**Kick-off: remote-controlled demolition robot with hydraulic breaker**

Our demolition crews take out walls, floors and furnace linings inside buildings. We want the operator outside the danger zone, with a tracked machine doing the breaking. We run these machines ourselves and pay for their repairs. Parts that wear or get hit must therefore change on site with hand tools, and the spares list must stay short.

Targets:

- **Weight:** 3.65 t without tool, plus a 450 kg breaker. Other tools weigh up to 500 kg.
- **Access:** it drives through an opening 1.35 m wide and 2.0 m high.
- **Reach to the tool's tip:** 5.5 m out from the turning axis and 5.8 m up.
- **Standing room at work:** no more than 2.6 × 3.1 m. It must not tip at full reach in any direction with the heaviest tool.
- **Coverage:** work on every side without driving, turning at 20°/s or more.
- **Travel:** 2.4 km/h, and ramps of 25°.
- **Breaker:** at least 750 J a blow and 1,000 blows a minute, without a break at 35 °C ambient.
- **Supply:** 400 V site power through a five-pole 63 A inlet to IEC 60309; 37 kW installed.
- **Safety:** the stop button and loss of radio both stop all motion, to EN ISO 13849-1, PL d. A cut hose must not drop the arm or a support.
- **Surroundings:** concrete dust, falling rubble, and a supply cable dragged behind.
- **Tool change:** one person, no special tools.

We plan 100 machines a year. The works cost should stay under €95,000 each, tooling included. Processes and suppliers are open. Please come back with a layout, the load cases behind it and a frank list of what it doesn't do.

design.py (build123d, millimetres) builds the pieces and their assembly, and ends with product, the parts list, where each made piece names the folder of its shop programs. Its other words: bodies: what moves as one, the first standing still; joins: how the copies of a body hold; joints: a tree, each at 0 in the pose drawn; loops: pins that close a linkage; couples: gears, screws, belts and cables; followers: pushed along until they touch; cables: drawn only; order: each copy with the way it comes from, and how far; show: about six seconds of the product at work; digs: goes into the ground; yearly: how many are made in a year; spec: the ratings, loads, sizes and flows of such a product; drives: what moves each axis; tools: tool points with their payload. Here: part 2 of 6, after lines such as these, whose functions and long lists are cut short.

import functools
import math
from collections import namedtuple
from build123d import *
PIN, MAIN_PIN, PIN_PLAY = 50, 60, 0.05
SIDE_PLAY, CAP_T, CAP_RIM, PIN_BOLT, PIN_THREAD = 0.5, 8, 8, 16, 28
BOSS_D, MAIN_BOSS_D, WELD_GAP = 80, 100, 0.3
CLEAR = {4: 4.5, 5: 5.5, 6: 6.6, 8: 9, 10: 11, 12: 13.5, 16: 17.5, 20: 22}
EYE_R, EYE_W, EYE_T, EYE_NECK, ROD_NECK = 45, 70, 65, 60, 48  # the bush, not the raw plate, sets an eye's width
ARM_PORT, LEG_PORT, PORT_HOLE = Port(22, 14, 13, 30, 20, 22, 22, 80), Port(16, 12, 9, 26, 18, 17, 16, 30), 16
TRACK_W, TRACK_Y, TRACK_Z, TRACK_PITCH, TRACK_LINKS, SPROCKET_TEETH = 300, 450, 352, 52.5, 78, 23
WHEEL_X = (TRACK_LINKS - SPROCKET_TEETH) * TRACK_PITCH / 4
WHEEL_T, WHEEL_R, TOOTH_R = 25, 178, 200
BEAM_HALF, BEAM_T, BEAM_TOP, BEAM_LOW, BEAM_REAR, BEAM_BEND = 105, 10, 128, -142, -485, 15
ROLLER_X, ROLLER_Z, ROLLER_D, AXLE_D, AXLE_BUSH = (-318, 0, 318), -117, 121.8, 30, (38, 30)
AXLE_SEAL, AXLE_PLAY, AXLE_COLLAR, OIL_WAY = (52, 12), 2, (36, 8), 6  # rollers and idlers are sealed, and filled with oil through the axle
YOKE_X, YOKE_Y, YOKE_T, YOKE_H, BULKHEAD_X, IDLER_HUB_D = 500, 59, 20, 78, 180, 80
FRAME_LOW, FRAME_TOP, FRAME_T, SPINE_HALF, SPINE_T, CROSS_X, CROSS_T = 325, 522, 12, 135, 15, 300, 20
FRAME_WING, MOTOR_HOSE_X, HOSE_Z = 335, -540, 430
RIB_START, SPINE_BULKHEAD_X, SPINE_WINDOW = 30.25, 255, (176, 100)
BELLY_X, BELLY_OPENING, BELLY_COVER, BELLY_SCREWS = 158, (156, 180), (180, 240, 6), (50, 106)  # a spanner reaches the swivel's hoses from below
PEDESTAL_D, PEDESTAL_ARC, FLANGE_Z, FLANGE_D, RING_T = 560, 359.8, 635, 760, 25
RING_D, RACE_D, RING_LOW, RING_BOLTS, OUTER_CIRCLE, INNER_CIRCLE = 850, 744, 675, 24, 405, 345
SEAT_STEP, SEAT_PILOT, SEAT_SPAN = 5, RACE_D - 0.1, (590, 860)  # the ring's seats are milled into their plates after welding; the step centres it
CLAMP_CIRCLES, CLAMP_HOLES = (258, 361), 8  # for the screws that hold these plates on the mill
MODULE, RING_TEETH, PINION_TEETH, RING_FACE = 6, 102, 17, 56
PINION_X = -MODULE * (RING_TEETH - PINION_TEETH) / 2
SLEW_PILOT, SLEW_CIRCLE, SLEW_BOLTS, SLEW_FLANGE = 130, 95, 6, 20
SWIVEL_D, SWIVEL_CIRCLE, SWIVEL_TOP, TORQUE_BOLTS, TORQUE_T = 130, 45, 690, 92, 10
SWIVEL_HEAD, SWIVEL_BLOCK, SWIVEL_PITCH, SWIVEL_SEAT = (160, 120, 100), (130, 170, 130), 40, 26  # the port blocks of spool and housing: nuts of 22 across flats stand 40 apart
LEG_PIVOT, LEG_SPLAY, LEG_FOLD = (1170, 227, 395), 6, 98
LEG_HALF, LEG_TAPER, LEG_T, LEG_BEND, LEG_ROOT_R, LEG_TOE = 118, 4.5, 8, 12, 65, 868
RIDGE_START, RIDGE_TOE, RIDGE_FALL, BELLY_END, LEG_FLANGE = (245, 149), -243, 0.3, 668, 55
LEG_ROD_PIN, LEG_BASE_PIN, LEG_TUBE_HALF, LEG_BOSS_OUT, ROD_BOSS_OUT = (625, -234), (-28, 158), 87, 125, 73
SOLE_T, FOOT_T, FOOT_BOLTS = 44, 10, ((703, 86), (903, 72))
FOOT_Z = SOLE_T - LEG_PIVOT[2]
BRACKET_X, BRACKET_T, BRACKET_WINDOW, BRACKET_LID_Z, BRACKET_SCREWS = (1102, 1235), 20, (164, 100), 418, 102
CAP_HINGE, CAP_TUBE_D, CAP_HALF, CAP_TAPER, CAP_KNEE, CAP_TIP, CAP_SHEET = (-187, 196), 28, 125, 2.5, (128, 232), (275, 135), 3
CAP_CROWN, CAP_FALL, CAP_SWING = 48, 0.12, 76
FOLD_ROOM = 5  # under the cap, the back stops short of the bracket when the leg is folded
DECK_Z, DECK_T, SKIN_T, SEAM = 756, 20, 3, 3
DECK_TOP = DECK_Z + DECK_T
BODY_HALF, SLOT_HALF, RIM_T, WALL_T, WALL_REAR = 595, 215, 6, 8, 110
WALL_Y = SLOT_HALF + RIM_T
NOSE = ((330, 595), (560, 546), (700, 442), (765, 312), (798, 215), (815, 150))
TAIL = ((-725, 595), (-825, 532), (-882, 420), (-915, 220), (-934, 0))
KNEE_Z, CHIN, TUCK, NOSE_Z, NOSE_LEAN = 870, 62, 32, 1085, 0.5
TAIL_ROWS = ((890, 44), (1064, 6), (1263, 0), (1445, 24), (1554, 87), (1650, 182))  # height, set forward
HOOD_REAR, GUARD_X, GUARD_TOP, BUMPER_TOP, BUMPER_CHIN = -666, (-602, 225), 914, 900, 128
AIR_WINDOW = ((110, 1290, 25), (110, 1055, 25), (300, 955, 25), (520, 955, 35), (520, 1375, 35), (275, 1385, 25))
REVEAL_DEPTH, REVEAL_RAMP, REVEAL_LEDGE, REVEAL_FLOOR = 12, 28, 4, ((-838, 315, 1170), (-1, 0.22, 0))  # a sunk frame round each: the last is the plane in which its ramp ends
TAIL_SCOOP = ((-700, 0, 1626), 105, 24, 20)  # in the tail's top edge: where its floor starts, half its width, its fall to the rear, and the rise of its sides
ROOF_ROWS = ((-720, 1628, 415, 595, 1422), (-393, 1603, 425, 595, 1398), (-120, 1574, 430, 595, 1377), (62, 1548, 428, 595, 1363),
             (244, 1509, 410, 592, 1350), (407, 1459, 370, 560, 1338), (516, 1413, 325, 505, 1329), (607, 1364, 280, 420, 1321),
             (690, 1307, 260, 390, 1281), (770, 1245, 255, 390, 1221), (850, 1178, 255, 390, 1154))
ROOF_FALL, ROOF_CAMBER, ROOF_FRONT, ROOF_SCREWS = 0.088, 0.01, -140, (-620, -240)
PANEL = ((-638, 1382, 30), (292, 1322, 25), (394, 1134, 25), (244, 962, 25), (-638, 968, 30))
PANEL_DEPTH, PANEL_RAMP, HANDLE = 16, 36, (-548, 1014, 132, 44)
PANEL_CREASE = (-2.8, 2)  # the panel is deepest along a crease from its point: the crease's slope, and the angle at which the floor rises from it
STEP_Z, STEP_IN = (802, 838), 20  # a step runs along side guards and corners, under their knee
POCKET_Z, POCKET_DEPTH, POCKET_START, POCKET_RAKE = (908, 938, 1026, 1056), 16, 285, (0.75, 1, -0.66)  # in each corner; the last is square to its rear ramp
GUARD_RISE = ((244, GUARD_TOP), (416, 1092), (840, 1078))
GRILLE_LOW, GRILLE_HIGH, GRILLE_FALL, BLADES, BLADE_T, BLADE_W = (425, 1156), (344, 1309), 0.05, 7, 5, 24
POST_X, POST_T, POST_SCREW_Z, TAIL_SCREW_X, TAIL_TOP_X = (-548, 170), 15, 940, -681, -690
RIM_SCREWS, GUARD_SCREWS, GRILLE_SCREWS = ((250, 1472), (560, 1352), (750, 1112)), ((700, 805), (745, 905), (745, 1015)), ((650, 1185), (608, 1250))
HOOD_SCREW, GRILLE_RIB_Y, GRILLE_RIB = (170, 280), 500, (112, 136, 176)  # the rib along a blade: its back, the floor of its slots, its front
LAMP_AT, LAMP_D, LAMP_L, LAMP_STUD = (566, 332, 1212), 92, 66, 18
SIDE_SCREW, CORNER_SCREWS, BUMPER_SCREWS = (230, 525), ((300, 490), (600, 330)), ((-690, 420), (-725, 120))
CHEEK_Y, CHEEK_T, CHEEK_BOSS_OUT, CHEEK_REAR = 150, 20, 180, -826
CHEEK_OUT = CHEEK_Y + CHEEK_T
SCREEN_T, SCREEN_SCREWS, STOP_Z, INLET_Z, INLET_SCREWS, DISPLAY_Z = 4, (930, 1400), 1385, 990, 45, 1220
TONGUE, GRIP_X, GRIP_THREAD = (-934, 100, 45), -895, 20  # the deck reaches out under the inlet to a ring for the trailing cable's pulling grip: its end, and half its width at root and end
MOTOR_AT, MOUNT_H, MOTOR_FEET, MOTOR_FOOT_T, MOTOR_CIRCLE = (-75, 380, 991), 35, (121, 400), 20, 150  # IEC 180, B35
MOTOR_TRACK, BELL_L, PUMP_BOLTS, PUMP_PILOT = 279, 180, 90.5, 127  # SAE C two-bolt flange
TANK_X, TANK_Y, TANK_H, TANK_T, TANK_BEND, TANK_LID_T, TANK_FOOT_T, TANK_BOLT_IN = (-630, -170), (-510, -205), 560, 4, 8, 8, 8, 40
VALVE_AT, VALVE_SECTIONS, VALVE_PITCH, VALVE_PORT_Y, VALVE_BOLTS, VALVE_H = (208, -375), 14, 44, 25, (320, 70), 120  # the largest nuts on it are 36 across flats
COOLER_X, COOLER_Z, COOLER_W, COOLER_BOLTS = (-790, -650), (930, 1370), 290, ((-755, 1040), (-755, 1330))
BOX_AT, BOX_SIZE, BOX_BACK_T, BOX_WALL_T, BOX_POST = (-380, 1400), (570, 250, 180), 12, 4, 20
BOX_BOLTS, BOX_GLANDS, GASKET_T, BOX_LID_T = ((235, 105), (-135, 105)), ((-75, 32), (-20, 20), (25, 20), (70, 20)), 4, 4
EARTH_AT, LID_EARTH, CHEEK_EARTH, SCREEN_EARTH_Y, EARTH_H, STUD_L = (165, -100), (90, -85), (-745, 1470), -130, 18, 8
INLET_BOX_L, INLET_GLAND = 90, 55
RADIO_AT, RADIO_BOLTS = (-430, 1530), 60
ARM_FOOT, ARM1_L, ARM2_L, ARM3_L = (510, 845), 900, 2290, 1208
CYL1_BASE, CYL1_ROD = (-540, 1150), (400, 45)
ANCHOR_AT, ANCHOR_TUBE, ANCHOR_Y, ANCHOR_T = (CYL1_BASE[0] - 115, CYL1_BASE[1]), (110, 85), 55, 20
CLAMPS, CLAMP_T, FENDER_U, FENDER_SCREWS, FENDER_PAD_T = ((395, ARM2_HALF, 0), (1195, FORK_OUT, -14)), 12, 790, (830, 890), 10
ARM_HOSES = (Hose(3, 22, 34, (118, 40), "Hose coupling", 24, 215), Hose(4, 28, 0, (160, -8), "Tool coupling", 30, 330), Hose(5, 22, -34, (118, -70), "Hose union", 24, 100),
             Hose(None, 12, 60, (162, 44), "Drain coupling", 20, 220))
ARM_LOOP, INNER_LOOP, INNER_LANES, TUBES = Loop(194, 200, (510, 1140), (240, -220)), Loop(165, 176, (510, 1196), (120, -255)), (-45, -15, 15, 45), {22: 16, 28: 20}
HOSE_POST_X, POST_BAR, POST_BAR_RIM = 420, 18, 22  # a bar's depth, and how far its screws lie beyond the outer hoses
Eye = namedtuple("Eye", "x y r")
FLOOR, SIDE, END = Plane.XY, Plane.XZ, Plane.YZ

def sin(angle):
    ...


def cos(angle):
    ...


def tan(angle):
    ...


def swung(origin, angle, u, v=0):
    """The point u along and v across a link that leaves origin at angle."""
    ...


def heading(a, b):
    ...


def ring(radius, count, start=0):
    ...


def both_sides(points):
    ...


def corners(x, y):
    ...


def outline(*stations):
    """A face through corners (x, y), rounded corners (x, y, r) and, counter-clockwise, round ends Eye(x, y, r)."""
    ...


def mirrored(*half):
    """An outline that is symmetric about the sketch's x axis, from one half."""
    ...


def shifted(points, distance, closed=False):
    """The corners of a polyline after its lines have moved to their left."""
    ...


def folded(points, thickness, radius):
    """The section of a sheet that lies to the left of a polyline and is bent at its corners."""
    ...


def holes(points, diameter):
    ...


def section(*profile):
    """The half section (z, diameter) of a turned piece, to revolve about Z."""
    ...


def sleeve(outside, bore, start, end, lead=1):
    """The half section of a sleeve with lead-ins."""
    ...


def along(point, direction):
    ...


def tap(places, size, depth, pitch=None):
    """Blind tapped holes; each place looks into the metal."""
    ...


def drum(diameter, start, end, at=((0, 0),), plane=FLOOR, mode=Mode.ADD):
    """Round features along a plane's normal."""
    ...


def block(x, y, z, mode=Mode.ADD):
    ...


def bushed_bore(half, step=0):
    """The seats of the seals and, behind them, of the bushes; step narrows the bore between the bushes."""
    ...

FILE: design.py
def make_axle(half):
    """Its collars take the side load on the bushes' ends; the oil stands between them, and the end bolt shuts its way."""
    d, (collar, width) = AXLE_D - PIN_PLAY, AXLE_COLLAR
    thrust = half - AXLE_PLAY - AXLE_SEAL[1] - AXLE_BUSH[1] - 0.2
    end = [(thrust - width, AXLE_D - 2), (thrust - width, collar), (thrust, collar), (thrust, d), (half - 1, d), (half, d - 2), (half, 0)]
    with BuildPart() as axle:
        revolve(section(*[(-z, size) for z, size in reversed(end)], *end), Axis.Z)
        tap([along((0, 0, side * half), (0, 0, -side)) for side in (1, -1)], 16, PIN_THREAD)
        drum(OIL_WAY, thrust - width - 8, half, mode=Mode.SUBTRACT)
        drum(OIL_WAY - 1, -AXLE_D, AXLE_D, [(0, thrust - width - 4)], END, Mode.SUBTRACT)
    return axle.part


def make_idler_disc():
    with BuildPart() as disc:
        with BuildSketch():
            Circle(WHEEL_R)
            holes([(0, 0)], IDLER_HUB_D + WELD_GAP)
            holes(ring(105, 5), 70)
        extrude(amount=WHEEL_T / 2, both=True)
    return disc.part


def make_idler_hub():
    half = YOKE_Y - AXLE_PLAY
    with BuildPart() as hub:
        revolve(section((-half, IDLER_HUB_D - 2), (1 - half, IDLER_HUB_D), (half - 1, IDLER_HUB_D), (half, IDLER_HUB_D - 2), *bushed_bore(half)), Axis.Z)
    return hub.part


def make_yoke_arm():
    with BuildPart() as arm:
        with BuildSketch(SIDE):
            add(mirrored((YOKE_X - 10, YOKE_H / 2), (WHEEL_X + 45, YOKE_H / 2, 12)))
            holes([(WHEEL_X, 0)], CLEAR[16])
        extrude(amount=YOKE_T / 2, both=True)
    return arm.part


def make_yoke_bridge():
    with BuildPart() as bridge:
        with BuildSketch(END.offset(YOKE_X)):
            Rectangle(2 * YOKE_Y, YOKE_H - 14)
            holes([(0, 0)], 20)
        extrude(amount=YOKE_T)
    return bridge.part


def make_tensioner():
    length = YOKE_X - BULKHEAD_X
    with BuildPart() as tensioner:
        drum(20, -45, length + 18)
        drum(98, 0, 15)
        drum(94, 15, 215)
        drum(98, 215, 230)
        drum(62, 230, length)
        drum(10, -60, -45)
    return tensioner.part


# ======== Lower frame

SPINE_END = BRACKET_X[0] - BRACKET_T / 2
SPINE_MIDDLE, SPINE_H = (FRAME_LOW + FRAME_TOP) / 2, FRAME_TOP - FRAME_LOW - 2 * FRAME_T
BEAM_IN = TRACK_Y - BEAM_HALF
BELLY_HOLES = [(end * BELLY_X + x, y) for end in (1, -1) for x, y in corners(*BELLY_SCREWS)]


def frame_plan(wing):
    edge = SPINE_HALF + 10
    half = [(FRAME_WING, wing, 12), (FRAME_WING + 170, edge, 80)]
    return mirrored((-SPINE_END, edge), *[(-p[0], *p[1:]) for p in reversed(half)], *half, (SPINE_END, edge))


def make_frame_floor():
    with BuildPart() as floor:
        with BuildSketch():
            add(frame_plan(BEAM_IN))
            holes(ring(SWIVEL_CIRCLE, 4, 45), CLEAR[12])
            holes([(-650, 0), (650, 0)], 130)  # hand holes
            with Locations((BELLY_X, 0), (-BELLY_X, 0)):
                RectangleRounded(*BELLY_OPENING, 35, mode=Mode.SUBTRACT)
            holes(BELLY_HOLES, 10)
        extrude(amount=FRAME_T)
    return floor.part


def make_belly_cover():
    with BuildPart() as cover:
        with BuildSketch():
            RectangleRounded(*BELLY_COVER[:2], 20)
            holes(corners(*BELLY_SCREWS), CLEAR[10])
        extrude(amount=-BELLY_COVER[2])
    return cover.part


def make_frame_top():
    with BuildPart() as top:
        with BuildSketch():
            add(frame_plan(PEDESTAL_D / 2 + 18))
            SlotOverall(440, 220, mode=Mode.SUBTRACT)
        extrude(amount=-FRAME_T)
    return top.part


def make_frame_web():
    with BuildPart() as web:
        with BuildSketch(SIDE):
            with Locations((0, SPINE_MIDDLE)):
                Rectangle(2 * SPINE_END, SPINE_H)
            holes([(MOTOR_HOSE_X, HOSE_Z)], 80)
        extrude(amount=SPINE_T / 2, both=True)
    return web.part


def make_cross_web():
    low, high = FRAME_LOW + FRAME_T, FRAME_TOP - FRAME_T
    with BuildPart() as web:
        with BuildSketch(END):
            add(outline((SPINE_HALF, low), (BEAM_IN, low), (BEAM_IN, 425), (PEDESTAL_D / 2 + 10, high), (SPINE_HALF, high)))
        extrude(amount=CROSS_T / 2, both=True)
    return web.part


def pedestal_wall(height):
    return section((0, PEDESTAL_D), (height, PEDESTAL_D), (height, PEDESTAL_D - 2 * FRAME_T), (0, PEDESTAL_D - 2 * FRAME_T))


def make_pedestal():
    with BuildPart() as pedestal:
        revolve(pedestal_wall(FLANGE_Z - FRAME_TOP), Axis.Z, PEDESTAL_ARC)
    return pedestal.part


def make_pedestal_rib():
    """It stands under the pedestal's wall, outside the spine, and its ends are welded to the web."""
    with BuildPart() as rib:
        revolve(pedestal_wall(SPINE_H), Axis.Z, 180 - 2 * RIB_START)
    return rib.part


def make_spine_bulkhead():
    """It stands under the pedestal's wall, inside the spine; the hoses pass through its window."""
    with BuildPart() as bulkhead:
        with BuildSketch(END):
            Rectangle(2 * (SPINE_HALF - SPINE_T), SPINE_H)
            RectangleRounded(*SPINE_WINDOW, 35, mode=Mode.SUBTRACT)
        extrude(amount=CROSS_T / 2, both=True)
    return bulkhead.part


def make_pedestal_flange():
    with BuildPart() as flange:
        with BuildSketch():
            Circle(FLANGE_D / 2)
            holes([(0, 0)], PEDESTAL_D - 80)
            holes(ring(INNER_CIRCLE, RING_BOLTS), 18)
            holes(ring(CLAMP_CIRCLES[0], CLAMP_HOLES), CLEAR[6])
        extrude(amount=RING_T + SEAT_STEP)
        revolve(section((RING_T, SEAT_SPAN[0]), (RING_T, SEAT_PILOT), (RING_T + SEAT_STEP, SEAT_PILOT), (RING_T + SEAT_STEP, SEAT_SPAN[0])), Axis.Z, mode=Mode.SUBTRACT)
    return flange.part


def make_bracket_plate(x):
    """The legs' tubes pass through it aslant, so that its holes are slightly long."""
    def place(u, v):
        return LEG_PIVOT[1] + u / cos(LEG_SPLAY) - (x - LEG_PIVOT[0]) * tan(LEG_SPLAY), LEG_PIVOT[2] + v
    pivot, lug, hinge = place(0, 0), place(*LEG_BASE_PIN), place(*CAP_HINGE)
    with BuildPart() as plate:
        with BuildSketch(END):
            add(outline((0, FRAME_LOW), (170, FRAME_LOW), Eye(*pivot, 56), (*place(-9, 88), 10), Eye(*lug, 52), (75, 592), Eye(*hinge, 25), (0, hinge[1] + 25)))
            for at, d in ((pivot, BOSS_D), (lug, BOSS_D), (hinge, CAP_TUBE_D)):
                with Locations(at):
                    SlotOverall((d + WELD_GAP) / cos(LEG_SPLAY) + BRACKET_T * tan(LEG_SPLAY), d + WELD_GAP, mode=Mode.SUBTRACT)
            holes([(BRACKET_SCREWS, BRACKET_LID_Z)], 8)
            mirror(about=Plane.YZ)
            with Locations((0, BRACKET_LID_Z)):
                RectangleRounded(*BRACKET_WINDOW, 25, mode=Mode.SUBTRACT)
        extrude(amount=BRACKET_T / 2, both=True)
    return plate.part


def make_bracket_lid():
    with BuildPart() as lid:
        with BuildSketch(END):
            add(outline((0, FRAME_LOW), (168, FRAME_LOW, 5), (168, 490, 20), (140, 525, 20), (140, 574, 5), (0, 574)))
            holes([(BRACKET_SCREWS, BRACKET_LID_Z)], CLEAR[8])
            mirror(about=Plane.YZ)
        extrude(amount=SKIN_T)
    return lid.part


LUG_L = LEG_TUBE_HALF - EYE_W / 2 - SIDE_PLAY


def make_leg_lug():
    """The pin's cap lies sunk in it, so that the folded leg passes"""
    with BuildPart() as lug:
        revolve(sleeve(BOSS_D, PIN, 0, LUG_L), Axis.Z)
        drum(PIN + 2 * CAP_RIM + 2, LUG_L - LEG_TUBE_HALF + ROD_BOSS_OUT, LUG_L, mode=Mode.SUBTRACT)
    return lug.part


CAP_TUBE_HALF = CAP_HALF - CAP_HINGE[0] * tan(CAP_TAPER) - CAP_SHEET - 2


def make_cap_tube():
    with BuildPart() as tube:
        revolve(section((-CAP_TUBE_HALF, 0), (-CAP_TUBE_HALF, CAP_TUBE_D - 2), (1 - CAP_TUBE_HALF, CAP_TUBE_D), (CAP_TUBE_HALF - 1, CAP_TUBE_D),
                        (CAP_TUBE_HALF, CAP_TUBE_D - 2), (CAP_TUBE_HALF, 0)), Axis.Z)
        tap([along((0, 0, side * CAP_TUBE_HALF), (0, 0, -side)) for side in (1, -1)], 10, 20)
    return tube.part


# ======== Outriggers: x outward from the pivot, y along its pin

RIDGE_SLOPE = (RIDGE_TOE - RIDGE_START[1]) / (LEG_TOE - RIDGE_START[0])
LEG_FLOOR = FOOT_Z + FOOT_T
BELLY_ANGLE = heading((0, 0), (BELLY_END, LEG_FLOOR)) + math.degrees(math.asin(LEG_ROOT_R / math.hypot(BELLY_END, LEG_FLOOR)))


def leg_half(u):
    return LEG_HALF - u * tan(LEG_TAPER)


def ridged(roofs, half, taper, radius, inset=0):
    """A long block with tapering sides under ridged roofs (point, slope, fall to the sides), its upper edges rounded."""
    with BuildPart() as form:
        block((-260, 950), (-200, 200), (-700, 600))
        for side in (1, -1):
            split(bisect_by=Plane((0, side * half, 0), z_dir=(sin(taper), side * cos(taper), 0)).offset(-inset), keep=Keep.BOTTOM)
            for (u, v), slope, fall in roofs:
                split(bisect_by=Plane((u, 0, v), z_dir=(-slope, side * fall, 1)).offset(-inset), keep=Keep.BOTTOM)
        fillet([e for e in form.edges() if -259 < e.center().X < 949 and e.center().Z > -699], radius - inset)
    return form.part


@functools.cache
def leg_skin():
    form = ridged([(RIDGE_START, RIDGE_SLOPE, RIDGE_FALL)], LEG_HALF, LEG_TAPER, LEG_BEND + LEG_T)
    square = math.degrees(math.atan(RIDGE_SLOPE))
    side_view = outline(Eye(0, 0, LEG_ROOT_R), (BELLY_END, LEG_FLOOR), (LEG_TOE, LEG_FLOOR), (LEG_TOE, 0), *[swung(RIDGE_START, square, FOLD_ROOM, v) for v in (20, -55)], (145, 60, 30))
    notch = Pos(RIDGE_START[0], 0, RIDGE_START[1]) * Rot(0, -square, 0) * Box(80, 36, 80, mode=Mode.PRIVATE)  # the cylinder's valve passes here
    keep = Solid.extrude(SIDE.offset(200) * side_view, (0, 400, 0)) - notch
    skin = Shell([f for face in form.faces() for f in ((face & keep) or Compound()).faces()])
    with BuildPart() as leg:
        add(Solid.thicken(skin, -LEG_T))
        for side in (1, -1):
            def wall(u, v):
                return Plane((u, side * leg_half(u) - side * LEG_T / 2, v), x_dir=(cos(LEG_TAPER), -side * sin(LEG_TAPER), 0), z_dir=(sin(LEG_TAPER), side * cos(LEG_TAPER), 0))
            with BuildSketch(wall(0, 0), wall(*LEG_ROD_PIN)):
                SlotOverall(BOSS_D + 1.4, BOSS_D + WELD_GAP)
            extrude(amount=LEG_T, both=True, mode=Mode.SUBTRACT)
            with BuildSketch(wall(LEG_ROD_PIN[0] - 82, LEG_ROD_PIN[1] + 24)):  # keyhole for a lashing chain
                Circle(13)
                with Locations((17, side * 6)):
                    SlotOverall(40, 11, rotation=side * 20)
            extrude(amount=LEG_T, both=True, mode=Mode.SUBTRACT)
    return leg.part


def below_flange(side, mode):
    """The room of a side plate: under the short flange of the leg's back."""
    u, v = RIDGE_START
    outward = Vector(sin(LEG_TAPER), side * cos(LEG_TAPER), 0)
    wall = Plane((u, side * leg_half(u), v - leg_half(u) * RIDGE_FALL), outward.cross(Vector(-RIDGE_SLOPE, side * RIDGE_FALL, 1)) * side, outward)
    extrude(wall * outline((-900, side * LEG_FLANGE), (900, side * LEG_FLANGE), (900, side * 700), (-900, side * 700)), 2 * LEG_T, both=True, mode=mode)


def make_leg_back():
    with BuildPart() as back:
        add(leg_skin())
        for side in (1, -1):
            below_flange(side, Mode.SUBTRACT)
    return back.part


def make_leg_side():
    # too deep to be bent with the back, it is welded to its flange and ground flush
    with BuildPart() as side:
        add(leg_skin())
        below_flange(1, Mode.INTERSECT)
    return side.part


LEG_APEX = Pos((LEG_HALF - LEG_T / 2 / cos(LEG_TAPER)) / tan(LEG_TAPER), 0, 0)  # where the planes of the two sides meet
BELLY_SPAN = (85, 700)


def make_leg_belly():
    """x runs along the leg's lower edge, from the point where it leaves the root."""
    def half(s):
        return leg_half(swung((0, 0), BELLY_ANGLE, s, 2 + LEG_T - LEG_ROOT_R)[0]) - LEG_T / cos(LEG_TAPER)
    with BuildPart() as belly:
        with BuildSketch():
            add(mirrored(*[(s, half(s)) for s in BELLY_SPAN]))
        extrude(amount=LEG_T)
    return belly.part


TOE_U = LEG_TOE - 22


def make_toe_plate():
    half = leg_half(TOE_U + LEG_T) - LEG_T / cos(LEG_TAPER)
    top = RIDGE_START[1] + (TOE_U + LEG_T - RIDGE_START[0]) * RIDGE_SLOPE - LEG_T * math.hypot(1, RIDGE_SLOPE, RIDGE_FALL)
    with BuildPart() as plate:
        with BuildSketch(END.offset(TOE_U)):
            add(outline((-half, LEG_FLOOR), (half, LEG_FLOOR), (half, top - half * RIDGE_FALL, 16), (0, top, 16), (-half, top - half * RIDGE_FALL, 16)))
        extrude(amount=LEG_T)
    return plate.part


def make_foot_plate():
    with BuildPart() as plate:
        with BuildSketch():
            add(mirrored((BELLY_END - 12, 118, 15), (922, 96, 25)))
            holes(both_sides(FOOT_BOLTS), CLEAR[12])
        extrude(amount=FOOT_T)
    return plate.part


SOLE_WEB, TREAD_PITCH, TREAD_W, SLEEVE_D, SLEEVE_RIM = 16, 50, 34, 18, 3


def sole_top(heel, toe):
    return (heel, 74), (604, 74, 8), (636, SOLE_T, 25), (toe, SOLE_T)


def make_sole():
    """Its upturned heel meets the floor first as the leg swings down."""
    with BuildPart() as tread:
        with BuildSketch():
            for k in range(7):
                with Locations((FOOT_BOLTS[1][0] - k * TREAD_PITCH, 0)):
                    RectangleRounded(TREAD_W, 186 + 5 * k, 12)
        extrude(amount=70, taper=2)
        extrude(SIDE * outline((570, -SOLE_WEB), (940, -SOLE_WEB), *[(x, z - SOLE_WEB) for x, z, *_ in reversed(sole_top(570, 940))]), 150, both=True, mode=Mode.INTERSECT)
    with BuildPart() as sole:
        with BuildSketch(FLOOR.offset(SOLE_T + 40)):
            add(mirrored((578, 126, 30), (934, 108, 30)))
        extrude(amount=-SOLE_T - 40, taper=2)
        with BuildSketch(SIDE):
            add(outline((570, 50), (630, 0, 50), (940, 0), *reversed(sole_top(570, 940))))
        extrude(amount=150, both=True, mode=Mode.INTERSECT)
        add(tread.part, mode=Mode.SUBTRACT)
        with Locations(*[(x, y, 0) for x, y in both_sides(FOOT_BOLTS)]):
            Cone(SLEEVE_D / 2 + 0.6, SLEEVE_D / 2 - 0.6, SOLE_T, align=(Align.CENTER, Align.CENTER, Align.MIN), mode=Mode.SUBTRACT)
    return sole.part


def make_sole_sleeve():
    """The bolt clamps through it, and its rim holds the rubber."""
    with BuildPart() as spacer:
        revolve(section((-SLEEVE_RIM, CLEAR[12]), (-SLEEVE_RIM, 30), (0, 30), (0, SLEEVE_D), (SOLE_WEB, SLEEVE_D), (SOLE_WEB, CLEAR[12])), Axis.Z)
    return spacer.part


@functools.cache
def leg_cap_form(inset):
    top = (CAP_KNEE[1] - CAP_HINGE[1] - CAP_CROWN) / (CAP_KNEE[0] - CAP_HINGE[0])
    nose = (CAP_TIP[1] - CAP_KNEE[1]) / (CAP_TIP[0] - CAP_KNEE[0])
    return ridged([(CAP_KNEE, top, CAP_FALL), (CAP_KNEE, nose, RIDGE_FALL)], CAP_HALF, CAP_TAPER, 16, inset)


def leg_cap_edge():
    u, v = CAP_HINGE
    return outline((u - 16, v - 20, 8), (u + 30, v - 20, 10), (u + 48, v - 34, 10), (-25, v - 36, 12), (2, 72, 8), (165, 52, 8), (CAP_TIP[0] - 38, CAP_TIP[1] - 42),
                   (CAP_TIP[0] + 19, CAP_TIP[1] + 21), (CAP_TIP[0] + 19, 320), (u + 30, 320), (u + 30, v + 22), (u - 16, v + 18, 8))


def make_leg_cap():
    """It covers the cylinder's base, lies on the leg and rises with it."""
    with BuildPart() as cap:
        add(leg_cap_form(0))
        add(leg_cap_form(CAP_SHEET), mode=Mode.SUBTRACT)
        extrude(SIDE * leg_cap_edge(), 200, both=True, mode=Mode.INTERSECT)
        drum(12.5, -200, 200, [CAP_HINGE], SIDE, Mode.SUBTRACT)
    return cap.part


# ======== Slew: the ring's teeth


def gear(teeth, root, tip, thinner):
    """Involute teeth of 20 degrees between two radii; the first lies on +x."""
    pitch = MODULE * teeth / 2
    base = pitch * cos(20)

    def flank(r):
        pressure = math.acos(min(base / r, 1))
        return math.degrees((math.pi * MODULE - 2 * thinner) / 4 / pitch + tan(20) - math.radians(20) - math.tan(pressure) + pressure)
    radii, edges = (root, (max(root, base) + tip) / 2, tip), []
    for k in range(teeth):
        up, down, following = ([swung((0, 0), 360 * n / teeth + side * flank(r), r) for r in radii] for n, side in ((k, -1), (k, 1), (k + 1, -1)))
        edges += [Edge.make_three_point_arc(*up), Edge.make_line(up[2], down[2]), Edge.make_three_point_arc(*down[::-1]), Edge.make_line(down[0], following[0])]
    return Face(Wire(edges))


RING_Z, RING_PLATE_Z = FLANGE_Z + RING_T, DECK_Z - RING_T


def make_slew_inner_ring():
    pitch = MODULE * RING_TEETH / 2
    with BuildPart() as inner:
        revolve(section((0, 0), (0, RACE_D - 0.2), (30, RACE_D - 0.2), (30, RACE_D + 16), (46, RACE_D + 16), (46, RACE_D - 0.2), (RING_FACE, RACE_D - 0.2), (RING_FACE, 0)), Axis.Z)
        extrude(gear(RING_TEETH, pitch - 0.8 * MODULE, pitch + 1.25 * MODULE, -0.25), RING_FACE, mode=Mode.SUBTRACT)
        drum(16, 0, 36, ring(INNER_CIRCLE, RING_BOLTS), mode=Mode.SUBTRACT)
    return inner.part


def make_slew_outer_ring():
    low, top = RING_LOW - RING_Z, RING_PLATE_Z - RING_Z
    with BuildPart() as outer:
        revolve(section((low, RACE_D), (low, RING_D), (top, RING_D), (top, RACE_D), (46.1, RACE_D), (46.1, RACE_D + 16.2), (29.9, RACE_D + 16.2), (29.9, RACE_D)), Axis.Z)
        drum(CLEAR[16], low, top, ring(OUTER_CIRCLE, RING_BOLTS), mode=Mode.SUBTRACT)
    return outer.part


def make_slew_motor():
    """Its flange stands on z = 0."""
    with BuildPart() as motor:
        revolve(section((-52, 60.1), (-52, SLEW_PILOT - 0.1), (0, SLEW_PILOT - 0.1), (0, 220), (SLEW_FLANGE, 220), (SLEW_FLANGE, 150), (150, 150), (160, 110),
                        (250, 110), (250, 0), (60.1, 0), (60.1, 60.1)), Axis.Z)
        block((0, 68), (-30, 30), (185, 245))
        drum(CLEAR[12], 0, SLEW_FLANGE, ring(SLEW_CIRCLE, SLEW_BOLTS), mode=Mode.SUBTRACT)
    return motor.part


def make_slew_pinion():
    pitch, low = MODULE * PINION_TEETH / 2, RING_Z + SEAT_STEP + 3 - DECK_TOP
    with BuildPart() as pinion:
        extrude(FLOOR.offset(low) * gear(PINION_TEETH, pitch - 1.25 * MODULE, pitch + MODULE, 0.25), -52.2 - low)
        drum(60, -52.2, 60)
    return pinion.part


# Ports as (y, z): those of two legs at each end of the housing's block, and beside them at the rear those of each track, with its drain in the middle
LEG_WAYS = [(side * SWIVEL_PITCH / 2, SPINE_MIDDLE + rise * SWIVEL_PITCH / 2) for side in (1, -1) for rise in (1, -1)]
TRACK_WAYS = [(side * 1.5 * SWIVEL_PITCH, SPINE_MIDDLE + rise * SWIVEL_PITCH) for side in (1, -1) for rise in (1, 0, -1)]
HEAD_WAYS = [((k - 1.5) * SWIVEL_PITCH, row * SWIVEL_PITCH) for k in range(4) for row in (-1, 0, 1)]
SEAT_H = 3


def make_swivel_housing():
    x, y, z = (size / 2 for size in SWIVEL_BLOCK)
    with BuildPart() as housing:
        drum(SWIVEL_D, FRAME_LOW + FRAME_T, SWIVEL_TOP)
        block((-x - 1, x + 1), (-y, y), (SPINE_MIDDLE - z, SPINE_MIDDLE + z))
        drum(SWIVEL_SEAT, -x - SEAT_H, x + SEAT_H, LEG_WAYS, END)
        drum(SWIVEL_SEAT, -x - SEAT_H, 0, TRACK_WAYS, END)
        drum(90.1, 420, SWIVEL_TOP, mode=Mode.SUBTRACT)
        drum(104.2, 420, 432.2, mode=Mode.SUBTRACT)
        drum(12, FRAME_LOW + FRAME_T, FRAME_LOW + FRAME_T + 25, ring(SWIVEL_CIRCLE, 4, 45), mode=Mode.SUBTRACT)
    return housing.part


def make_swivel_spool():
    x, y, height = SWIVEL_HEAD
    with BuildPart() as spool:
        drum(90, 420.2, SWIVEL_TOP + 0.2)
        drum(104, 420.2, 432)
        drum(y - 4, SWIVEL_TOP + 0.2, DECK_TOP - 5)
        block((-x / 2, x / 2), (-y / 2, y / 2), (DECK_TOP - 5, DECK_TOP + height - SEAT_H))
        drum(SWIVEL_SEAT, DECK_TOP, DECK_TOP + height, HEAD_WAYS)
    return spool.part


def make_torque_plate():
    with BuildPart() as plate:
        with BuildSketch():
            RectangleRounded(SWIVEL_HEAD[0] + 50, 2 * TORQUE_BOLTS + 44, 20)
            Rectangle(SWIVEL_HEAD[0] + 0.5, SWIVEL_HEAD[1] + 0.5, mode=Mode.SUBTRACT)
            holes(ring(TORQUE_BOLTS, 2, 90), CLEAR[12])
        extrude(amount=TORQUE_T)
    return plate.part


# ======== Skin of the body: the left side, in place. inset gives the room inside a pressing


def waist(points, first, last, width, ahead, inset):
    """Nose or tail in plan, narrowed to width, moved ahead and drawn in by inset."""
    curve = Edge.make_spline([(x + ahead, y - (BODY_HALF - width) * (y - points[-1][1]) / (BODY_HALF - points[-1][1])) for x, y in points], [first, last])
    spots = [curve.position_at(k / 10) + curve.tangent_at(k / 10).cross(Vector(0, 0, first[0])) * inset for k in range(11)]
    return Edge.make_spline(spots, [first, last], parameters=[curve.length * k / 10 for k in range(11)], scale=False)


def nose_plan(z, width=BODY_HALF, back=0, inset=0):
    nose = waist(NOSE, (1, 0, 0), (cos(-76), sin(-76), 0), width, -back, inset)
    a, b = nose @ 0, nose @ 1
    return Pos(0, 0, z) * Wire([nose, *Wire.make_polygon([b, (HOOD_REAR - 30, b.Y), (HOOD_REAR - 30, a.Y), a], close=False).edges()])


def tail_plan(z, width=BODY_HALF, ahead=0, inset=0):
    half = waist(TAIL, (-1, 0, 0), (0, -1, 0), width, ahead, inset)
    a = half @ 0
    return Pos(0, 0, z) * Wire([half, half.mirror(SIDE), *Wire.make_polygon([a, (-400, a.Y), (-400, -a.Y), (a.X, -a.Y)], close=False).edges()])


def roof_station(x):
    """The sizes of ROOF_ROWS at any x, blended smoothly from row to row."""
    k = max([0] + [k for k, row in enumerate(ROOF_ROWS[:-1]) if row[0] <= x])
    a, b, c, d = (ROOF_ROWS[min(max(k + step, 0), len(ROOF_ROWS) - 1)] for step in (-1, 0, 1, 2))
    span = c[0] - b[0]
    t = (x - b[0]) / span
    return [b[i] + (c[i] - b[i]) * t * t * (3 - 2 * t) + span * t * (1 - t) * ((1 - t) * (c[i] - a[i]) / (c[0] - a[0]) - t * (d[i] - b[i]) / (d[0] - b[0])) for i in range(1, 5)]


def roof_point(x, y):
    """Cambered roof, soft edge and crowned shoulder, which runs on past the crease."""
    (roof, edge, width, crease), knee = roof_station(x), 16
    out = knee * math.log1p(math.exp((y - edge) / knee)) / (width - edge)
    return Vector(x, y, roof - ROOF_CAMBER * (y - WALL_Y) - (roof - crease - ROOF_CAMBER * (width - WALL_Y)) * out * (0.74 + 0.26 * min(out, 2 - 1 / max(out, 1))))


@functools.cache
def under_roof(inset):
    def sunk(x, y):
        return roof_point(x, y) - (roof_point(x + 5, y) - roof_point(x - 5, y)).cross(roof_point(x, y + 5) - roof_point(x, y - 5)).normalized() * inset
    rows = [Edge.make_spline([sunk(x, SLOT_HALF - 80 + 15 * k) for k in range(36)], parameters=list(range(36))) for x in range(-720, 860, 45)]
    return Solid.extrude(Shell.make_loft([Wire([row]) for row in rows]).face(), (0, 0, -1200))

def panel_recess(inset):
    lean = math.hypot(1, PANEL_DEPTH / PANEL_RAMP) * PANEL_RAMP / PANEL_DEPTH
    rims = []
    for depth in (-PANEL_DEPTH / 2, PANEL_DEPTH + inset + 1):
        inward = depth * PANEL_RAMP / PANEL_DEPTH - inset * lean
        spots = shifted([p[:2] for p in PANEL], -inward, closed=True)
        rims.append(SIDE.offset(depth - BODY_HALF) * outline(*[(x, z, p[2] + 20 - inward) for (x, z, _), p in zip(spots, PANEL)]).outer_wire())
    (x, z, _), (slope, rise) = PANEL[2], PANEL_CREASE
    with BuildPart() as recess:
        add(Solid.make_loft(rims, ruled=True))
        for side in (1, -1):
            split(bisect_by=Plane((x, BODY_HALF - PANEL_DEPTH, z), z_dir=(side * sin(rise) * sin(slope), cos(rise), -side * sin(rise) * cos(slope))).offset(-inset))
    return recess.part


@functools.cache
def hood_form(inset):
    leaning = inset * (math.hypot(1, NOSE_LEAN) - 1)
    with BuildPart() as form:
        add(Solid.make_loft([nose_plan(KNEE_Z, inset=inset), nose_plan(NOSE_Z - inset / 4, inset=inset), nose_plan(1700, back=(1700 - NOSE_Z) * NOSE_LEAN + leaning, inset=inset)], ruled=True))
        add(under_roof(inset), mode=Mode.INTERSECT)
        add(panel_recess(inset), mode=Mode.SUBTRACT)
    return form.part


def grille_line(corner, x):
    return x, corner[1] - GRILLE_FALL * (x - corner[0])


def hood_edge():
    rise = [(x, z) for x, z, _ in shifted([(GUARD_X[0], GUARD_TOP), *GUARD_RISE], SEAM)]
    return outline((HOOD_REAR + SEAM / 2, 1700), (HOOD_REAR + SEAM / 2, GUARD_TOP + SEAM, 55), (*rise[1], 30), (*rise[2], 30), rise[3], grille_line(GRILLE_LOW, 840), (*GRILLE_LOW, 15),
                   (*GRILLE_HIGH, 6), grille_line(GRILLE_HIGH, 840), (840, 1700))


def hood_screw_place():
    """On the slot's middle plane, square to the roof's slope; the screws lie along its y."""
    x, y = HOOD_SCREW
    return Location(Plane((x, 0, roof_point(x, y).Z), x_dir=roof_point(x + 5, y) - roof_point(x - 5, y), y_dir=(0, 1, 0)))


def outboard():
    block((-1000, 1000), (WALL_Y, 700), (700, 1800), Mode.INTERSECT)


@functools.cache
def make_left_hood():
    with BuildPart() as hood:
        add(hood_form(0))
        add(hood_form(SKIN_T), mode=Mode.SUBTRACT)
        extrude(SIDE * hood_edge(), -700, mode=Mode.INTERSECT)
        outboard()
        with BuildSketch(SIDE.offset(-BODY_HALF)):
            with Locations(HANDLE[:2]):
                SlotOverall(*HANDLE[2:])
            with Locations(*[(x, POST_SCREW_Z) for x in POST_X]):
                Circle(CLEAR[8] / 2)
        extrude(amount=30, both=True, mode=Mode.SUBTRACT)
        drum(CLEAR[8], -10, 10, [(0, HOOD_SCREW[1])], Plane(hood_screw_place()), Mode.SUBTRACT)
    return hood.part


def make_right_hood():
    with BuildPart() as hood:
        mirror(make_left_hood(), SIDE)
    return hood.part


def slot_face(form):
    """The skin's section where the arm's slot begins."""
    return SIDE.to_local_coords(Pos(0, -WALL_Y, 0) * split(form, SIDE.offset(-WALL_Y), Keep.BOTTOM, mode=Mode.PRIVATE).faces().sort_by(Axis.Y)[0])


def make_hood_rim():
    """It stiffens the hood along the arm's slot and across the grille."""
    skin = slot_face(hood_form(0))
    low = GUARD_RISE[2][1] + 2 * SEAM
    with BuildPart() as rim:
        with BuildSketch(SIDE):
            add(skin)
            add(outline((WALL_REAR, 1700), (WALL_REAR, 1478), (300, 1432, 400), (545, 1325, 300), (640, 1255, 200), (722, low), (840, low), (840, 1700)), mode=Mode.INTERSECT)
            holes(RIM_SCREWS, CLEAR[8])
        extrude(amount=RIM_T / 2, both=True)
    return rim.part


def blade_place(k):
    """The blades are alike; each lies a step further back."""
    rise = (grille_line(GRILLE_HIGH, GRILLE_LOW[0])[1] - GRILLE_LOW[1] - BLADE_T - 5) / (BLADES - 1) * k + BLADE_T / 2 + 2.5
    return GRILLE_LOW[0] - rise * NOSE_LEAN, GRILLE_LOW[1] + rise * (1 + GRILLE_FALL * NOSE_LEAN)


GRILLE_POST_Y = WALL_Y + 2 * WALL_T
BLADE_TAIL = (14, 40, 578)  # the flat on which the strap is welded


def make_grille_blade():
    back = GRILLE_LOW[0] + (GRILLE_LOW[1] - 14 - NOSE_Z) * NOSE_LEAN
    with BuildPart() as blade:
        with BuildSketch():
            add(Face(nose_plan(0, back=back, inset=1)))
            add(Face(nose_plan(0, back=back, inset=BLADE_W)), mode=Mode.SUBTRACT)
            add(outline((BLADE_TAIL[0], GRILLE_POST_Y), (500, GRILLE_POST_Y), (500, BLADE_TAIL[2] - 6), (BLADE_TAIL[0], BLADE_TAIL[2] - 6)), mode=Mode.INTERSECT)
        extrude(amount=BLADE_T / 2, both=True)
    return blade.part


def make_grille_post():
    (x0, z0), (x1, z1) = blade_place(0), blade_place(BLADES - 1)
    front = NOSE[4][0] - GRILLE_LOW[0] - 38
    with BuildPart() as post:
        with BuildSketch(SIDE):
            add(outline((x0 + front - 150, z0 - 13), (x0 + front + 1, z0 - 20), (x1 + front - 2, z1 - 13), (x1 + front - 125, z1 - 8)))
            holes(GRILLE_SCREWS, 8)
        extrude(amount=WALL_T / 2, both=True)
    return post.part


def make_grille_strap():
    (x0, z0), (x1, z1) = blade_place(0), blade_place(BLADES - 1)
    with BuildPart() as strap:
        with BuildSketch(SIDE):
            add(outline((x0 + 6, z0 - 2.5), (x0 + BLADE_TAIL[1], z0 - 4), (x1 + BLADE_TAIL[1] - 4, z1), (x1 - 2, z1 + 2)))
        extrude(amount=3, both=True)
    return strap.part


def make_grille_rib():
    """A comb, pushed onto the blades from behind."""
    (back, floor, front), fall = GRILLE_RIB, -math.degrees(math.atan(GRILLE_FALL))
    low, high = blade_place(0), blade_place(BLADES - 1)
    with BuildPart() as rib:
        with BuildSketch(SIDE):
            add(outline(*[swung(at, fall, u, v) for at, u, v in ((low, back, BLADE_T / 2), (low, front, BLADE_T / 2), (high, front, -BLADE_T / 2), (high, back, -BLADE_T / 2))]))
            with Locations(*[swung(blade_place(k), fall, floor + 40) for k in range(1, BLADES - 1)]):
                Rectangle(80, BLADE_T + WELD_GAP, rotation=fall, mode=Mode.SUBTRACT)
        extrude(amount=BLADE_T / 2, both=True)
    return rib.part


def make_hood_lug():
    """It reaches out from the slot wall to the screw in the hood's top"""
    root, y, top = WALL_Y + WALL_T, HOOD_SCREW[1], -SKIN_T - 0.3
    with BuildPart() as lug:
        with BuildSketch(END):
            add(outline((root, top - 55), (y + 14, top - 24, 6), (y + 14, top), (root, top)))
        extrude(amount=POST_T / 2, both=True)
        tap([along((0, y, top), (0, 0, -1))], 8, 16)
    return lug.part


def make_lamp_bracket():
    _, y, z = LAMP_AT
    with BuildPart() as bracket:
        with BuildSketch(END):
            add(outline((WALL_Y + WALL_T, z - 70), Eye(y, z, 34), (WALL_Y + WALL_T, z + 70)))
            holes([(y, z)], 8)  # tapped: the lamp is screwed in, and a nut locks it
        extrude(amount=WALL_T / 2, both=True)
    return bracket.part


def make_lamp():
    with BuildPart() as lamp:
        revolve(section((-LAMP_STUD, 0), (-LAMP_STUD, 8), (0, 8), (0, 50), (30, LAMP_D), (LAMP_L - 6, LAMP_D), (LAMP_L - 6, LAMP_D - 8), (LAMP_L, 40), (LAMP_L, 0)), Axis.Z)
    return lamp.part


@functools.cache
def corner_form(inset):
    steps = [(z, STEP_IN, CHIN * (KNEE_Z - z) / (KNEE_Z - DECK_Z)) for z in STEP_Z]
    rows = [(DECK_Z - 10, TUCK * 1.08, CHIN * 1.09), *steps, (KNEE_Z, 0, 0), (1110, 0, 0)]
    pocketed = [*rows[:-1], *zip(POCKET_Z, (0, POCKET_DEPTH, POCKET_DEPTH, 0), [0] * 4), rows[-1]]

    def skin(rows):
        levels = [z for _, z, _ in shifted([(-tuck, z) for z, tuck, _ in rows], inset)]
        return Solid.make_loft([nose_plan(z, BODY_HALF - tuck, back, inset) for z, (_, tuck, back) in zip(levels, rows)], ruled=True)
    with BuildPart() as behind:
        add(skin(rows))
        split(bisect_by=Plane((POCKET_START, BODY_HALF, POCKET_Z[0]), z_dir=POCKET_RAKE).offset(-inset), keep=Keep.BOTTOM)
        block((0, NOSE[1][0]), (0, 700), (KNEE_Z + 10, 1100), Mode.INTERSECT)
    with BuildPart() as form:
        add([skin(pocketed), behind.part])
    return form.part


def corner_edge():
    return outline((GUARD_X[1] + SEAM, DECK_Z), (840, DECK_Z), GUARD_RISE[2], (*GUARD_RISE[1], 27), GUARD_RISE[0], (GUARD_X[1] + SEAM, GUARD_TOP))


@functools.cache
def make_left_corner():
    # drawn in sheet, with its floor and cheek welded in
    with BuildPart() as corner:
        add(corner_form(0))
        add(corner_form(SKIN_T), mode=Mode.SUBTRACT)
        extrude(SIDE * corner_edge(), -700, mode=Mode.INTERSECT)
        outboard()
    return corner.part


def make_right_corner():
    with BuildPart() as corner:
        mirror(make_left_corner(), SIDE)
    return corner.part


def make_corner_cheek():
    skin, top = slot_face(corner_form(0)), GUARD_RISE[2][1]
    with BuildPart() as cheek:
        with BuildSketch(SIDE):
            add(skin)
            add(outline((630, DECK_Z), (840, DECK_Z), (840, top), (715, top), (640, 900, 100)), mode=Mode.INTERSECT)
            holes(GUARD_SCREWS, CLEAR[8])
        extrude(amount=RIM_T / 2, both=True)
    return cheek.part


SKID_T = 4


def make_corner_floor():
    with BuildPart() as floor:
        with BuildSketch():
            add(Face(nose_plan(0, BODY_HALF - TUCK, CHIN)))
            add(outline((GUARD_X[1] + SEAM, 700), (GUARD_X[1] + SEAM, 440), (560, SLOT_HALF), (840, SLOT_HALF), (840, 700)), mode=Mode.INTERSECT)
            holes(CORNER_SCREWS, CLEAR[10])
        extrude(amount=SKID_T / 2, both=True)
    return floor.part


def make_side_guard():
    """Its origin lies midway along it, so that one piece serves both sides."""
    with BuildPart() as guard:
        profile = folded([(490, DECK_Z - SKIN_T), (BODY_HALF - TUCK, DECK_Z - SKIN_T), *[(BODY_HALF - STEP_IN, z) for z in STEP_Z], (BODY_HALF, KNEE_Z), (BODY_HALF, GUARD_TOP)], SKIN_T, 6)
        extrude(END * profile, (GUARD_X[1] - GUARD_X[0]) / 2, both=True)
        drum(CLEAR[10], DECK_Z - SKIN_T, DECK_Z, [(side * SIDE_SCREW[0], SIDE_SCREW[1]) for side in (1, -1)], mode=Mode.SUBTRACT)
    return guard.part


@functools.cache
def bumper_form(inset):
    rows = [(DECK_Z - 10, TUCK * 1.07, BUMPER_CHIN * 1.05), (BUMPER_TOP + 10, -1, TAIL_ROWS[0][1] - 8)]
    return Solid.make_loft([tail_plan(z, BODY_HALF - tuck, ahead + inset * 0.15, inset) for z, tuck, ahead in rows], ruled=True)


def make_bumper():
    # drawn in sheet, with its floor welded in
    with BuildPart() as bumper:
        add(bumper_form(0))
        add(bumper_form(SKIN_T), mode=Mode.SUBTRACT)
        block((-1000, GUARD_X[0] - SEAM), (-700, 700), (DECK_Z, BUMPER_TOP), Mode.INTERSECT)
        extrude(END * outline(*[(y, z, 6) for y, z in ((-TONGUE[1], 700), (TONGUE[1], 700), (TONGUE[1], DECK_TOP + SEAM), (-TONGUE[1], DECK_TOP + SEAM))]), -1000, mode=Mode.SUBTRACT)
    return bumper.part


def make_bumper_floor():
    with BuildPart() as floor:
        with BuildSketch():
            add(Face(tail_plan(0, BODY_HALF - TUCK, BUMPER_CHIN)))
            add(mirrored((-1000, 700), (GUARD_X[0] - SEAM, 700), (GUARD_X[0] - SEAM, 300), (-690, 180)), mode=Mode.INTERSECT)
            holes(both_sides(BUMPER_SCREWS), CLEAR[10])
        extrude(amount=SKID_T / 2, both=True)
    return floor.part


def tail_skin(inset):
    leans = [(b[1] - a[1]) / (b[0] - a[0]) for a, b in zip([TAIL_ROWS[0], *TAIL_ROWS], [*TAIL_ROWS[1:], TAIL_ROWS[-1]])]
    return Solid.make_loft([tail_plan(z, ahead=ahead + inset * (math.hypot(1, lean) - 1), inset=inset) for (z, ahead), lean in zip(TAIL_ROWS, leans)])


def window_reveal(inset):
    """The room of the left one."""
    floor = Plane(REVEAL_FLOOR[0], x_dir=UP, z_dir=REVEAL_FLOOR[1])
    window, rims = [(z - floor.origin.Z, (y - floor.origin.Y) / floor.y_dir.Y) for y, z, _ in AIR_WINDOW], []
    for height in (85, -20):
        grown = REVEAL_LEDGE + height * tan(REVEAL_RAMP) + inset / cos(REVEAL_RAMP)
        rims.append(floor.offset(height) * outline(*[(u, v, p[2] + grown) for (u, v, _), p in zip(shifted(window, grown, closed=True), AIR_WINDOW)]).outer_wire())
    return Solid.make_loft(rims, ruled=True) - tail_skin(inset + REVEAL_DEPTH)


def tail_scoop(inset):
    start, half, fall, rise = TAIL_SCOOP
    with BuildPart() as scoop:
        block((-950, HOOD_REAR + 20), (-400, 400), (1480, 1700))
        for side in (0, 1, -1):
            split(bisect_by=Plane(Vector(start) + (0, side * half, 0), z_dir=(-tan(fall), -side * tan(rise), 1)).offset(-inset))
    return scoop.part


@functools.cache
def tail_form(inset):
    roof, (edge, width, crease) = roof_height(HOOD_REAR), ROOF_ROWS[0][2:]
    half = [(-BODY_HALF - 30, 800), (-BODY_HALF - 30, crease - 46), (-(edge + width) / 2 - 12, (roof + crease) / 2 + 2), (-edge, roof)]
    spots = shifted([*half, *[(-y, z) for y, z in reversed(half)]], -inset)
    gable = END.offset(ROOF_ROWS[0][0]) * outline(*[(y, z, r and r - inset) for (y, z, _), r in zip(spots, (0, 0, 500, 90, 90, 500, 0, 0))])
    reveal = window_reveal(inset)
    with BuildPart() as form:
        add(tail_skin(inset))
        extrude(gable, 400, both=True, mode=Mode.INTERSECT)
        add([reveal, reveal.mirror(SIDE), tail_scoop(inset)], mode=Mode.SUBTRACT)
    return form.part


def tail_windows():
    """Two air windows, and between them those of the stop button, the display and the inlet."""
    rows = ((50, 150, STOP_Z - 42, STOP_Z + 68), (60, 60, 1130, 1310), (68, 68, INLET_Z - 62, INLET_Z + 62))
    middle = [[(-below, low, 18), (below, low, 18), (above, high, 18), (-above, high, 18)] for below, above, low, high in rows]
    return [AIR_WINDOW, [(-y, z, r) for y, z, r in AIR_WINDOW], *middle]


TAIL_TOP_HOLES = both_sides([(TAIL_TOP_X, CHEEK_Y + CHEEK_T / 2)])


def make_tail_cover():
    with BuildPart() as cover:
        add(tail_form(0))
        add(tail_form(SKIN_T), mode=Mode.SUBTRACT)
        block((-1000, HOOD_REAR - SEAM / 2), (-700, 700), (BUMPER_TOP + SEAM, 1700), Mode.INTERSECT)
        extrude([END * outline(*window) for window in tail_windows()], -1000, mode=Mode.SUBTRACT)
        drum(CLEAR[8], -700, 700, [(TAIL_SCREW_X, POST_SCREW_Z)], SIDE, Mode.SUBTRACT)
        drum(CLEAR[8], 1600, 1700, TAIL_TOP_HOLES, mode=Mode.SUBTRACT)
    return cover.part


def make_tail_screen():
    x = CHEEK_REAR
    with BuildPart() as screen:
        extrude(FLOOR.offset(BUMPER_TOP + 10) * folded([(x + 62, -535), (x, -440), (x, 440), (x + 62, 535)], SCREEN_T, 8), 555)
        with BuildSketch(END.offset(x)):
            with Locations(*[(side * 298, 975 + 18 * k) for side in (1, -1) for k in range(23)]):
                SlotOverall(225, 10)  # too narrow for a finger
            with Locations(*[(side * (CHEEK_Y + CHEEK_T / 2), z) for side in (1, -1) for z in SCREEN_SCREWS]):
                Circle(CLEAR[8] / 2)
            with Locations((0, STOP_Z)):
                Circle(11)
            with Locations((0, INLET_Z)):
                Circle(36)
                with Locations(*corners(INLET_SCREWS, INLET_SCREWS)):
                    Circle(CLEAR[6] / 2)
            with Locations((0, DISPLAY_Z)):
                Circle(10)
            with Locations((SCREEN_EARTH_Y, INLET_Z)):
                Circle(3)  # tapped for its own earth stud
        extrude(amount=-SCREEN_T, mode=Mode.SUBTRACT)
    return screen.part


def roof_height(x):
    return ROOF_ROWS[0][1] - ROOF_FALL * (x - ROOF_ROWS[0][0])


ROOF_ANGLE = -math.degrees(math.atan(ROOF_FALL))
ROOF_PLACE = Pos(HOOD_REAR, 0, roof_height(HOOD_REAR) - SKIN_T) * Rot(0, -ROOF_ANGLE, 0)
ROOF_HOLES = both_sides([(x - HOOD_REAR, CHEEK_Y + CHEEK_T / 2) for x in ROOF_SCREWS])


def make_roof_panel():
    with BuildPart() as roof:
        with BuildSketch():
            add(mirrored((SEAM, WALL_Y - SEAM, 5), (ROOF_FRONT - HOOD_REAR, WALL_Y - SEAM, 20)))
            holes(ROOF_HOLES, CLEAR[8])
            holes([(75, 0)], 40)  # socket of the optional cable guide
        extrude(amount=SKIN_T)
    return roof.part


# ======== Upper frame, in place under the covers

MOUNTS = [(MOTOR_AT[0] - x, MOTOR_AT[1] + side * MOTOR_TRACK / 2) for x in MOTOR_FEET for side in (1, -1)]
TANK_BOLTS = [(x, y) for x in (TANK_X[0] - 22, TANK_X[1] + 22) for y in (TANK_Y[0] + TANK_BOLT_IN, TANK_Y[1] - TANK_BOLT_IN)]
VALVE_FEET = [(VALVE_AT[0] + x, VALVE_AT[1] + y) for x, y in corners(*VALVE_BOLTS)]
SLEW_HOLES = [(PINION_X + x, y) for x, y in ring(SLEW_CIRCLE, SLEW_BOLTS)]
SIDE_SCREWS = [(sum(GUARD_X) / 2 + side * SIDE_SCREW[0], SIDE_SCREW[1]) for side in (1, -1)]


def make_deck():
    with BuildPart() as deck:
        with BuildSketch():
            add(mirrored((TONGUE[0], TONGUE[2], 35), (-783, TONGUE[1], 10), (-775, 215), (-742, 400, 150), (-640, 552, 100), (330, 552, 400), (520, 500, 200), (660, 372, 200), (712, WALL_Y), (610, WALL_Y), (610, 0)))
            RectangleRounded(SWIVEL_HEAD[0] + 20, SWIVEL_HEAD[1] + 20, 15, mode=Mode.SUBTRACT)
            holes([(GRIP_X, 0)], GRIP_THREAD)
            holes([(PINION_X, 0)], SLEW_PILOT)
            holes([*MOUNTS, *TANK_BOLTS, *SLEW_HOLES, *ring(TORQUE_BOLTS, 2, 90)], 12)
            holes([*VALVE_FEET, *both_sides([*SIDE_SCREWS, *CORNER_SCREWS, *BUMPER_SCREWS])], 10)
        extrude(amount=DECK_T)
    return deck.part


def make_ring_plate():
    """Its seat lies on z = 0."""
    with BuildPart() as plate:
        with BuildSketch(FLOOR.offset(-SEAT_STEP)):
            add(outline(Eye(0, 0, RING_D / 2 + 3), (580, -150, 30), (580, 150, 30)))
            holes([(0, 0)], 690)
            holes(ring(OUTER_CIRCLE, RING_BOLTS), 16)
            holes(ring(CLAMP_CIRCLES[1], CLAMP_HOLES), CLEAR[6])
        extrude(amount=RING_T + SEAT_STEP)
        revolve(section((0, SEAT_PILOT), (0, SEAT_SPAN[1]), (-SEAT_STEP, SEAT_SPAN[1]), (-SEAT_STEP, SEAT_PILOT)), Axis.Z, mode=Mode.SUBTRACT)
    return plate.part


BOX_HOLES = [(BOX_AT[0] - x, BOX_AT[1] + z) for x, z in both_sides(BOX_BOLTS)]
RADIO_HOLES = [(RADIO_AT[0] + x, RADIO_AT[1]) for x in (RADIO_BOLTS, -RADIO_BOLTS)]


def make_cheek():
    def top(x):
        return x, roof_height(x) - SKIN_T
    crest = top(HOOD_REAR + 2)
    with BuildPart() as cheek:
        with BuildSketch(SIDE):
            add(outline((-765, DECK_TOP), (595, DECK_TOP), (595, 930, 70), (60, 960, 200), (-195, 1170, 200), top(-195), crest, (-712, crest[1]),
                        (CHEEK_REAR, 1480), (CHEEK_REAR, 890)))
            holes([ARM_FOOT], MAIN_BOSS_D + WELD_GAP)
            holes([CYL1_BASE], PIN + 10)  # the pin of cylinder 1 goes in here
            holes([*BOX_HOLES, *COOLER_BOLTS], 14)
            holes(RADIO_HOLES, CLEAR[8])
            holes([CHEEK_EARTH], 6)
            holes([(CHEEK_REAR + INLET_GLAND, INLET_Z)], 32)  # for the supply cable's gland
            for window in (((-570, 1270), (-290, 1270), (-290, 1480), (-570, 1480)), ((-415, 825), (-20, 825), (-20, 930), (-230, 1060), (-415, 1060)),
                           ((-720, 850), (-500, 850), (-500, 1045), (-720, 1065))):
                add(outline(*[(*p, 30) for p in window]), mode=Mode.SUBTRACT)
        extrude(amount=CHEEK_T / 2, both=True)
        tap([ROOF_PLACE * along((x - HOOD_REAR, 0, 0), (0, 0, -1)) for x in ROOF_SCREWS], 8, 16)
        tap([along((TAIL_TOP_X, 0, crest[1]), (0, 0, -1))], 8, 16)
        tap([along((CHEEK_REAR, 0, z), (1, 0, 0)) for z in SCREEN_SCREWS], 8, 16)
    return cheek.part


def make_anchor_lug():
    """Two of these, close beside the eye of cylinder 1, take its pull to a tube between the cheeks."""
    with BuildPart() as lug:
        with BuildSketch(SIDE):
            add(outline(Eye(*ANCHOR_AT, 78), Eye(*CYL1_BASE, 56)))
            holes([ANCHOR_AT], ANCHOR_TUBE[0] + WELD_GAP)
            holes([CYL1_BASE], BOSS_D + WELD_GAP)
        extrude(amount=ANCHOR_T / 2, both=True)
    return lug.part


def make_slot_wall():
    with BuildPart() as wall:
        with BuildSketch(SIDE):
            add(outline((WALL_REAR, DECK_TOP), (708, DECK_TOP), (772, KNEE_Z + 10, 30), (775, 1105, 30), (672, 1290, 100), (530, 1392, 300), (330, 1474, 400), (WALL_REAR, 1525, 15)))
            holes([*RIM_SCREWS, *GUARD_SCREWS], 8)
            holes(GRILLE_SCREWS, CLEAR[8])
            holes([(ARM_FOOT[0], ARM_FOOT[1])], 90)  # the foot pin goes in here
            add(outline((0, 872), (HOSE_POST_X + 25, 872, 15), (HOSE_POST_X + 25, 1100, 40), (0, 1100)), mode=Mode.SUBTRACT)  # way of the arm's tubes
        extrude(amount=WALL_T / 2, both=True)
    return wall.part


# What the hose post grips, on its outer edge and on its inner: y of the edge, and height and diameter of each hose
POST_SEATS = {1: (ARM_LOOP.y, [(ARM_LOOP.foot[1] - ARM_LOOP.radius + hose.clamp, hose.d) for hose in ARM_HOSES]),
              -1: (INNER_LOOP.y, [(INNER_LOOP.foot[1] - INNER_LOOP.radius + lane, ARM_PORT.hose) for lane in INNER_LANES])}
POST_SCREWS = {edge: (min(seats)[0] - POST_BAR_RIM, max(seats)[0] + POST_BAR_RIM) for edge, (_, seats) in POST_SEATS.items()}


def post_notches(edge):
    y, seats = POST_SEATS[edge]
    for z, d in seats:
        holes([(y, z)], d - 1)


def make_hose_post():
    """It stands on the deck, against the cheek, and reaches over it."""
    low, top = POST_SCREWS[-1][0] - 8, POST_SCREWS[-1][1] + 10
    with BuildPart() as post:
        with BuildSketch(END):
            add(outline((CHEEK_OUT, DECK_TOP), (ARM_LOOP.y + POST_BAR, DECK_TOP), (ARM_LOOP.y, POST_SCREWS[1][0] - 20), (ARM_LOOP.y, top, 8), (INNER_LOOP.y, top), (INNER_LOOP.y, low), (CHEEK_OUT, low)))
            for edge in POST_SEATS:
                post_notches(edge)
        extrude(amount=CLAMP_T / 2, both=True)
        tap([along((0, y, z), (0, -edge, 0)) for edge, (y, _) in POST_SEATS.items() for z in POST_SCREWS[edge]], 6, 15)
    return post.part


def make_post_bar(edge):
    y, (low, top) = POST_SEATS[edge][0], POST_SCREWS[edge]
    with BuildPart() as bar:
        with BuildSketch(END):
            add(outline((y, low - 8), (y + edge * POST_BAR, low - 8, 3), (y + edge * POST_BAR, top + 8, 3), (y, top + 8)))
            post_notches(edge)
        extrude(amount=CLAMP_T / 2, both=True)
        drum(CLEAR[6], -y, -y - edge * POST_BAR, [(0, z) for z in (low, top)], SIDE, Mode.SUBTRACT)
    return bar.part


def make_cover_post():
    edge = BODY_HALF - SKIN_T
    with BuildPart() as post:
        with BuildSketch(END):
            add(outline((520, DECK_TOP), (548, DECK_TOP), (566, 860), (edge, POST_SCREW_Z - 24), (edge, POST_SCREW_Z + 16), (558, POST_SCREW_Z + 16)))
        extrude(amount=POST_T / 2, both=True)
        tap([along((0, edge, POST_SCREW_Z), (0, -1, 0))], 8, 16)
    return post.part


def make_tail_stay():
    """It reaches back from the rear post to the tail cover's screw."""
    edge, root = BODY_HALF - SKIN_T - 0.2, POST_X[0] - POST_T / 2
    with BuildPart() as stay:
        with BuildSketch():
            add(outline((TAIL_SCREW_X - 12, 558, 8), (root, 562), (root, edge - 4), (TAIL_SCREW_X + 25, edge), (TAIL_SCREW_X - 12, edge)))
        extrude(amount=POST_T / 2, both=True)
        tap([along((TAIL_SCREW_X, edge, 0), (0, -1, 0))], 8, 16)
    return stay.part
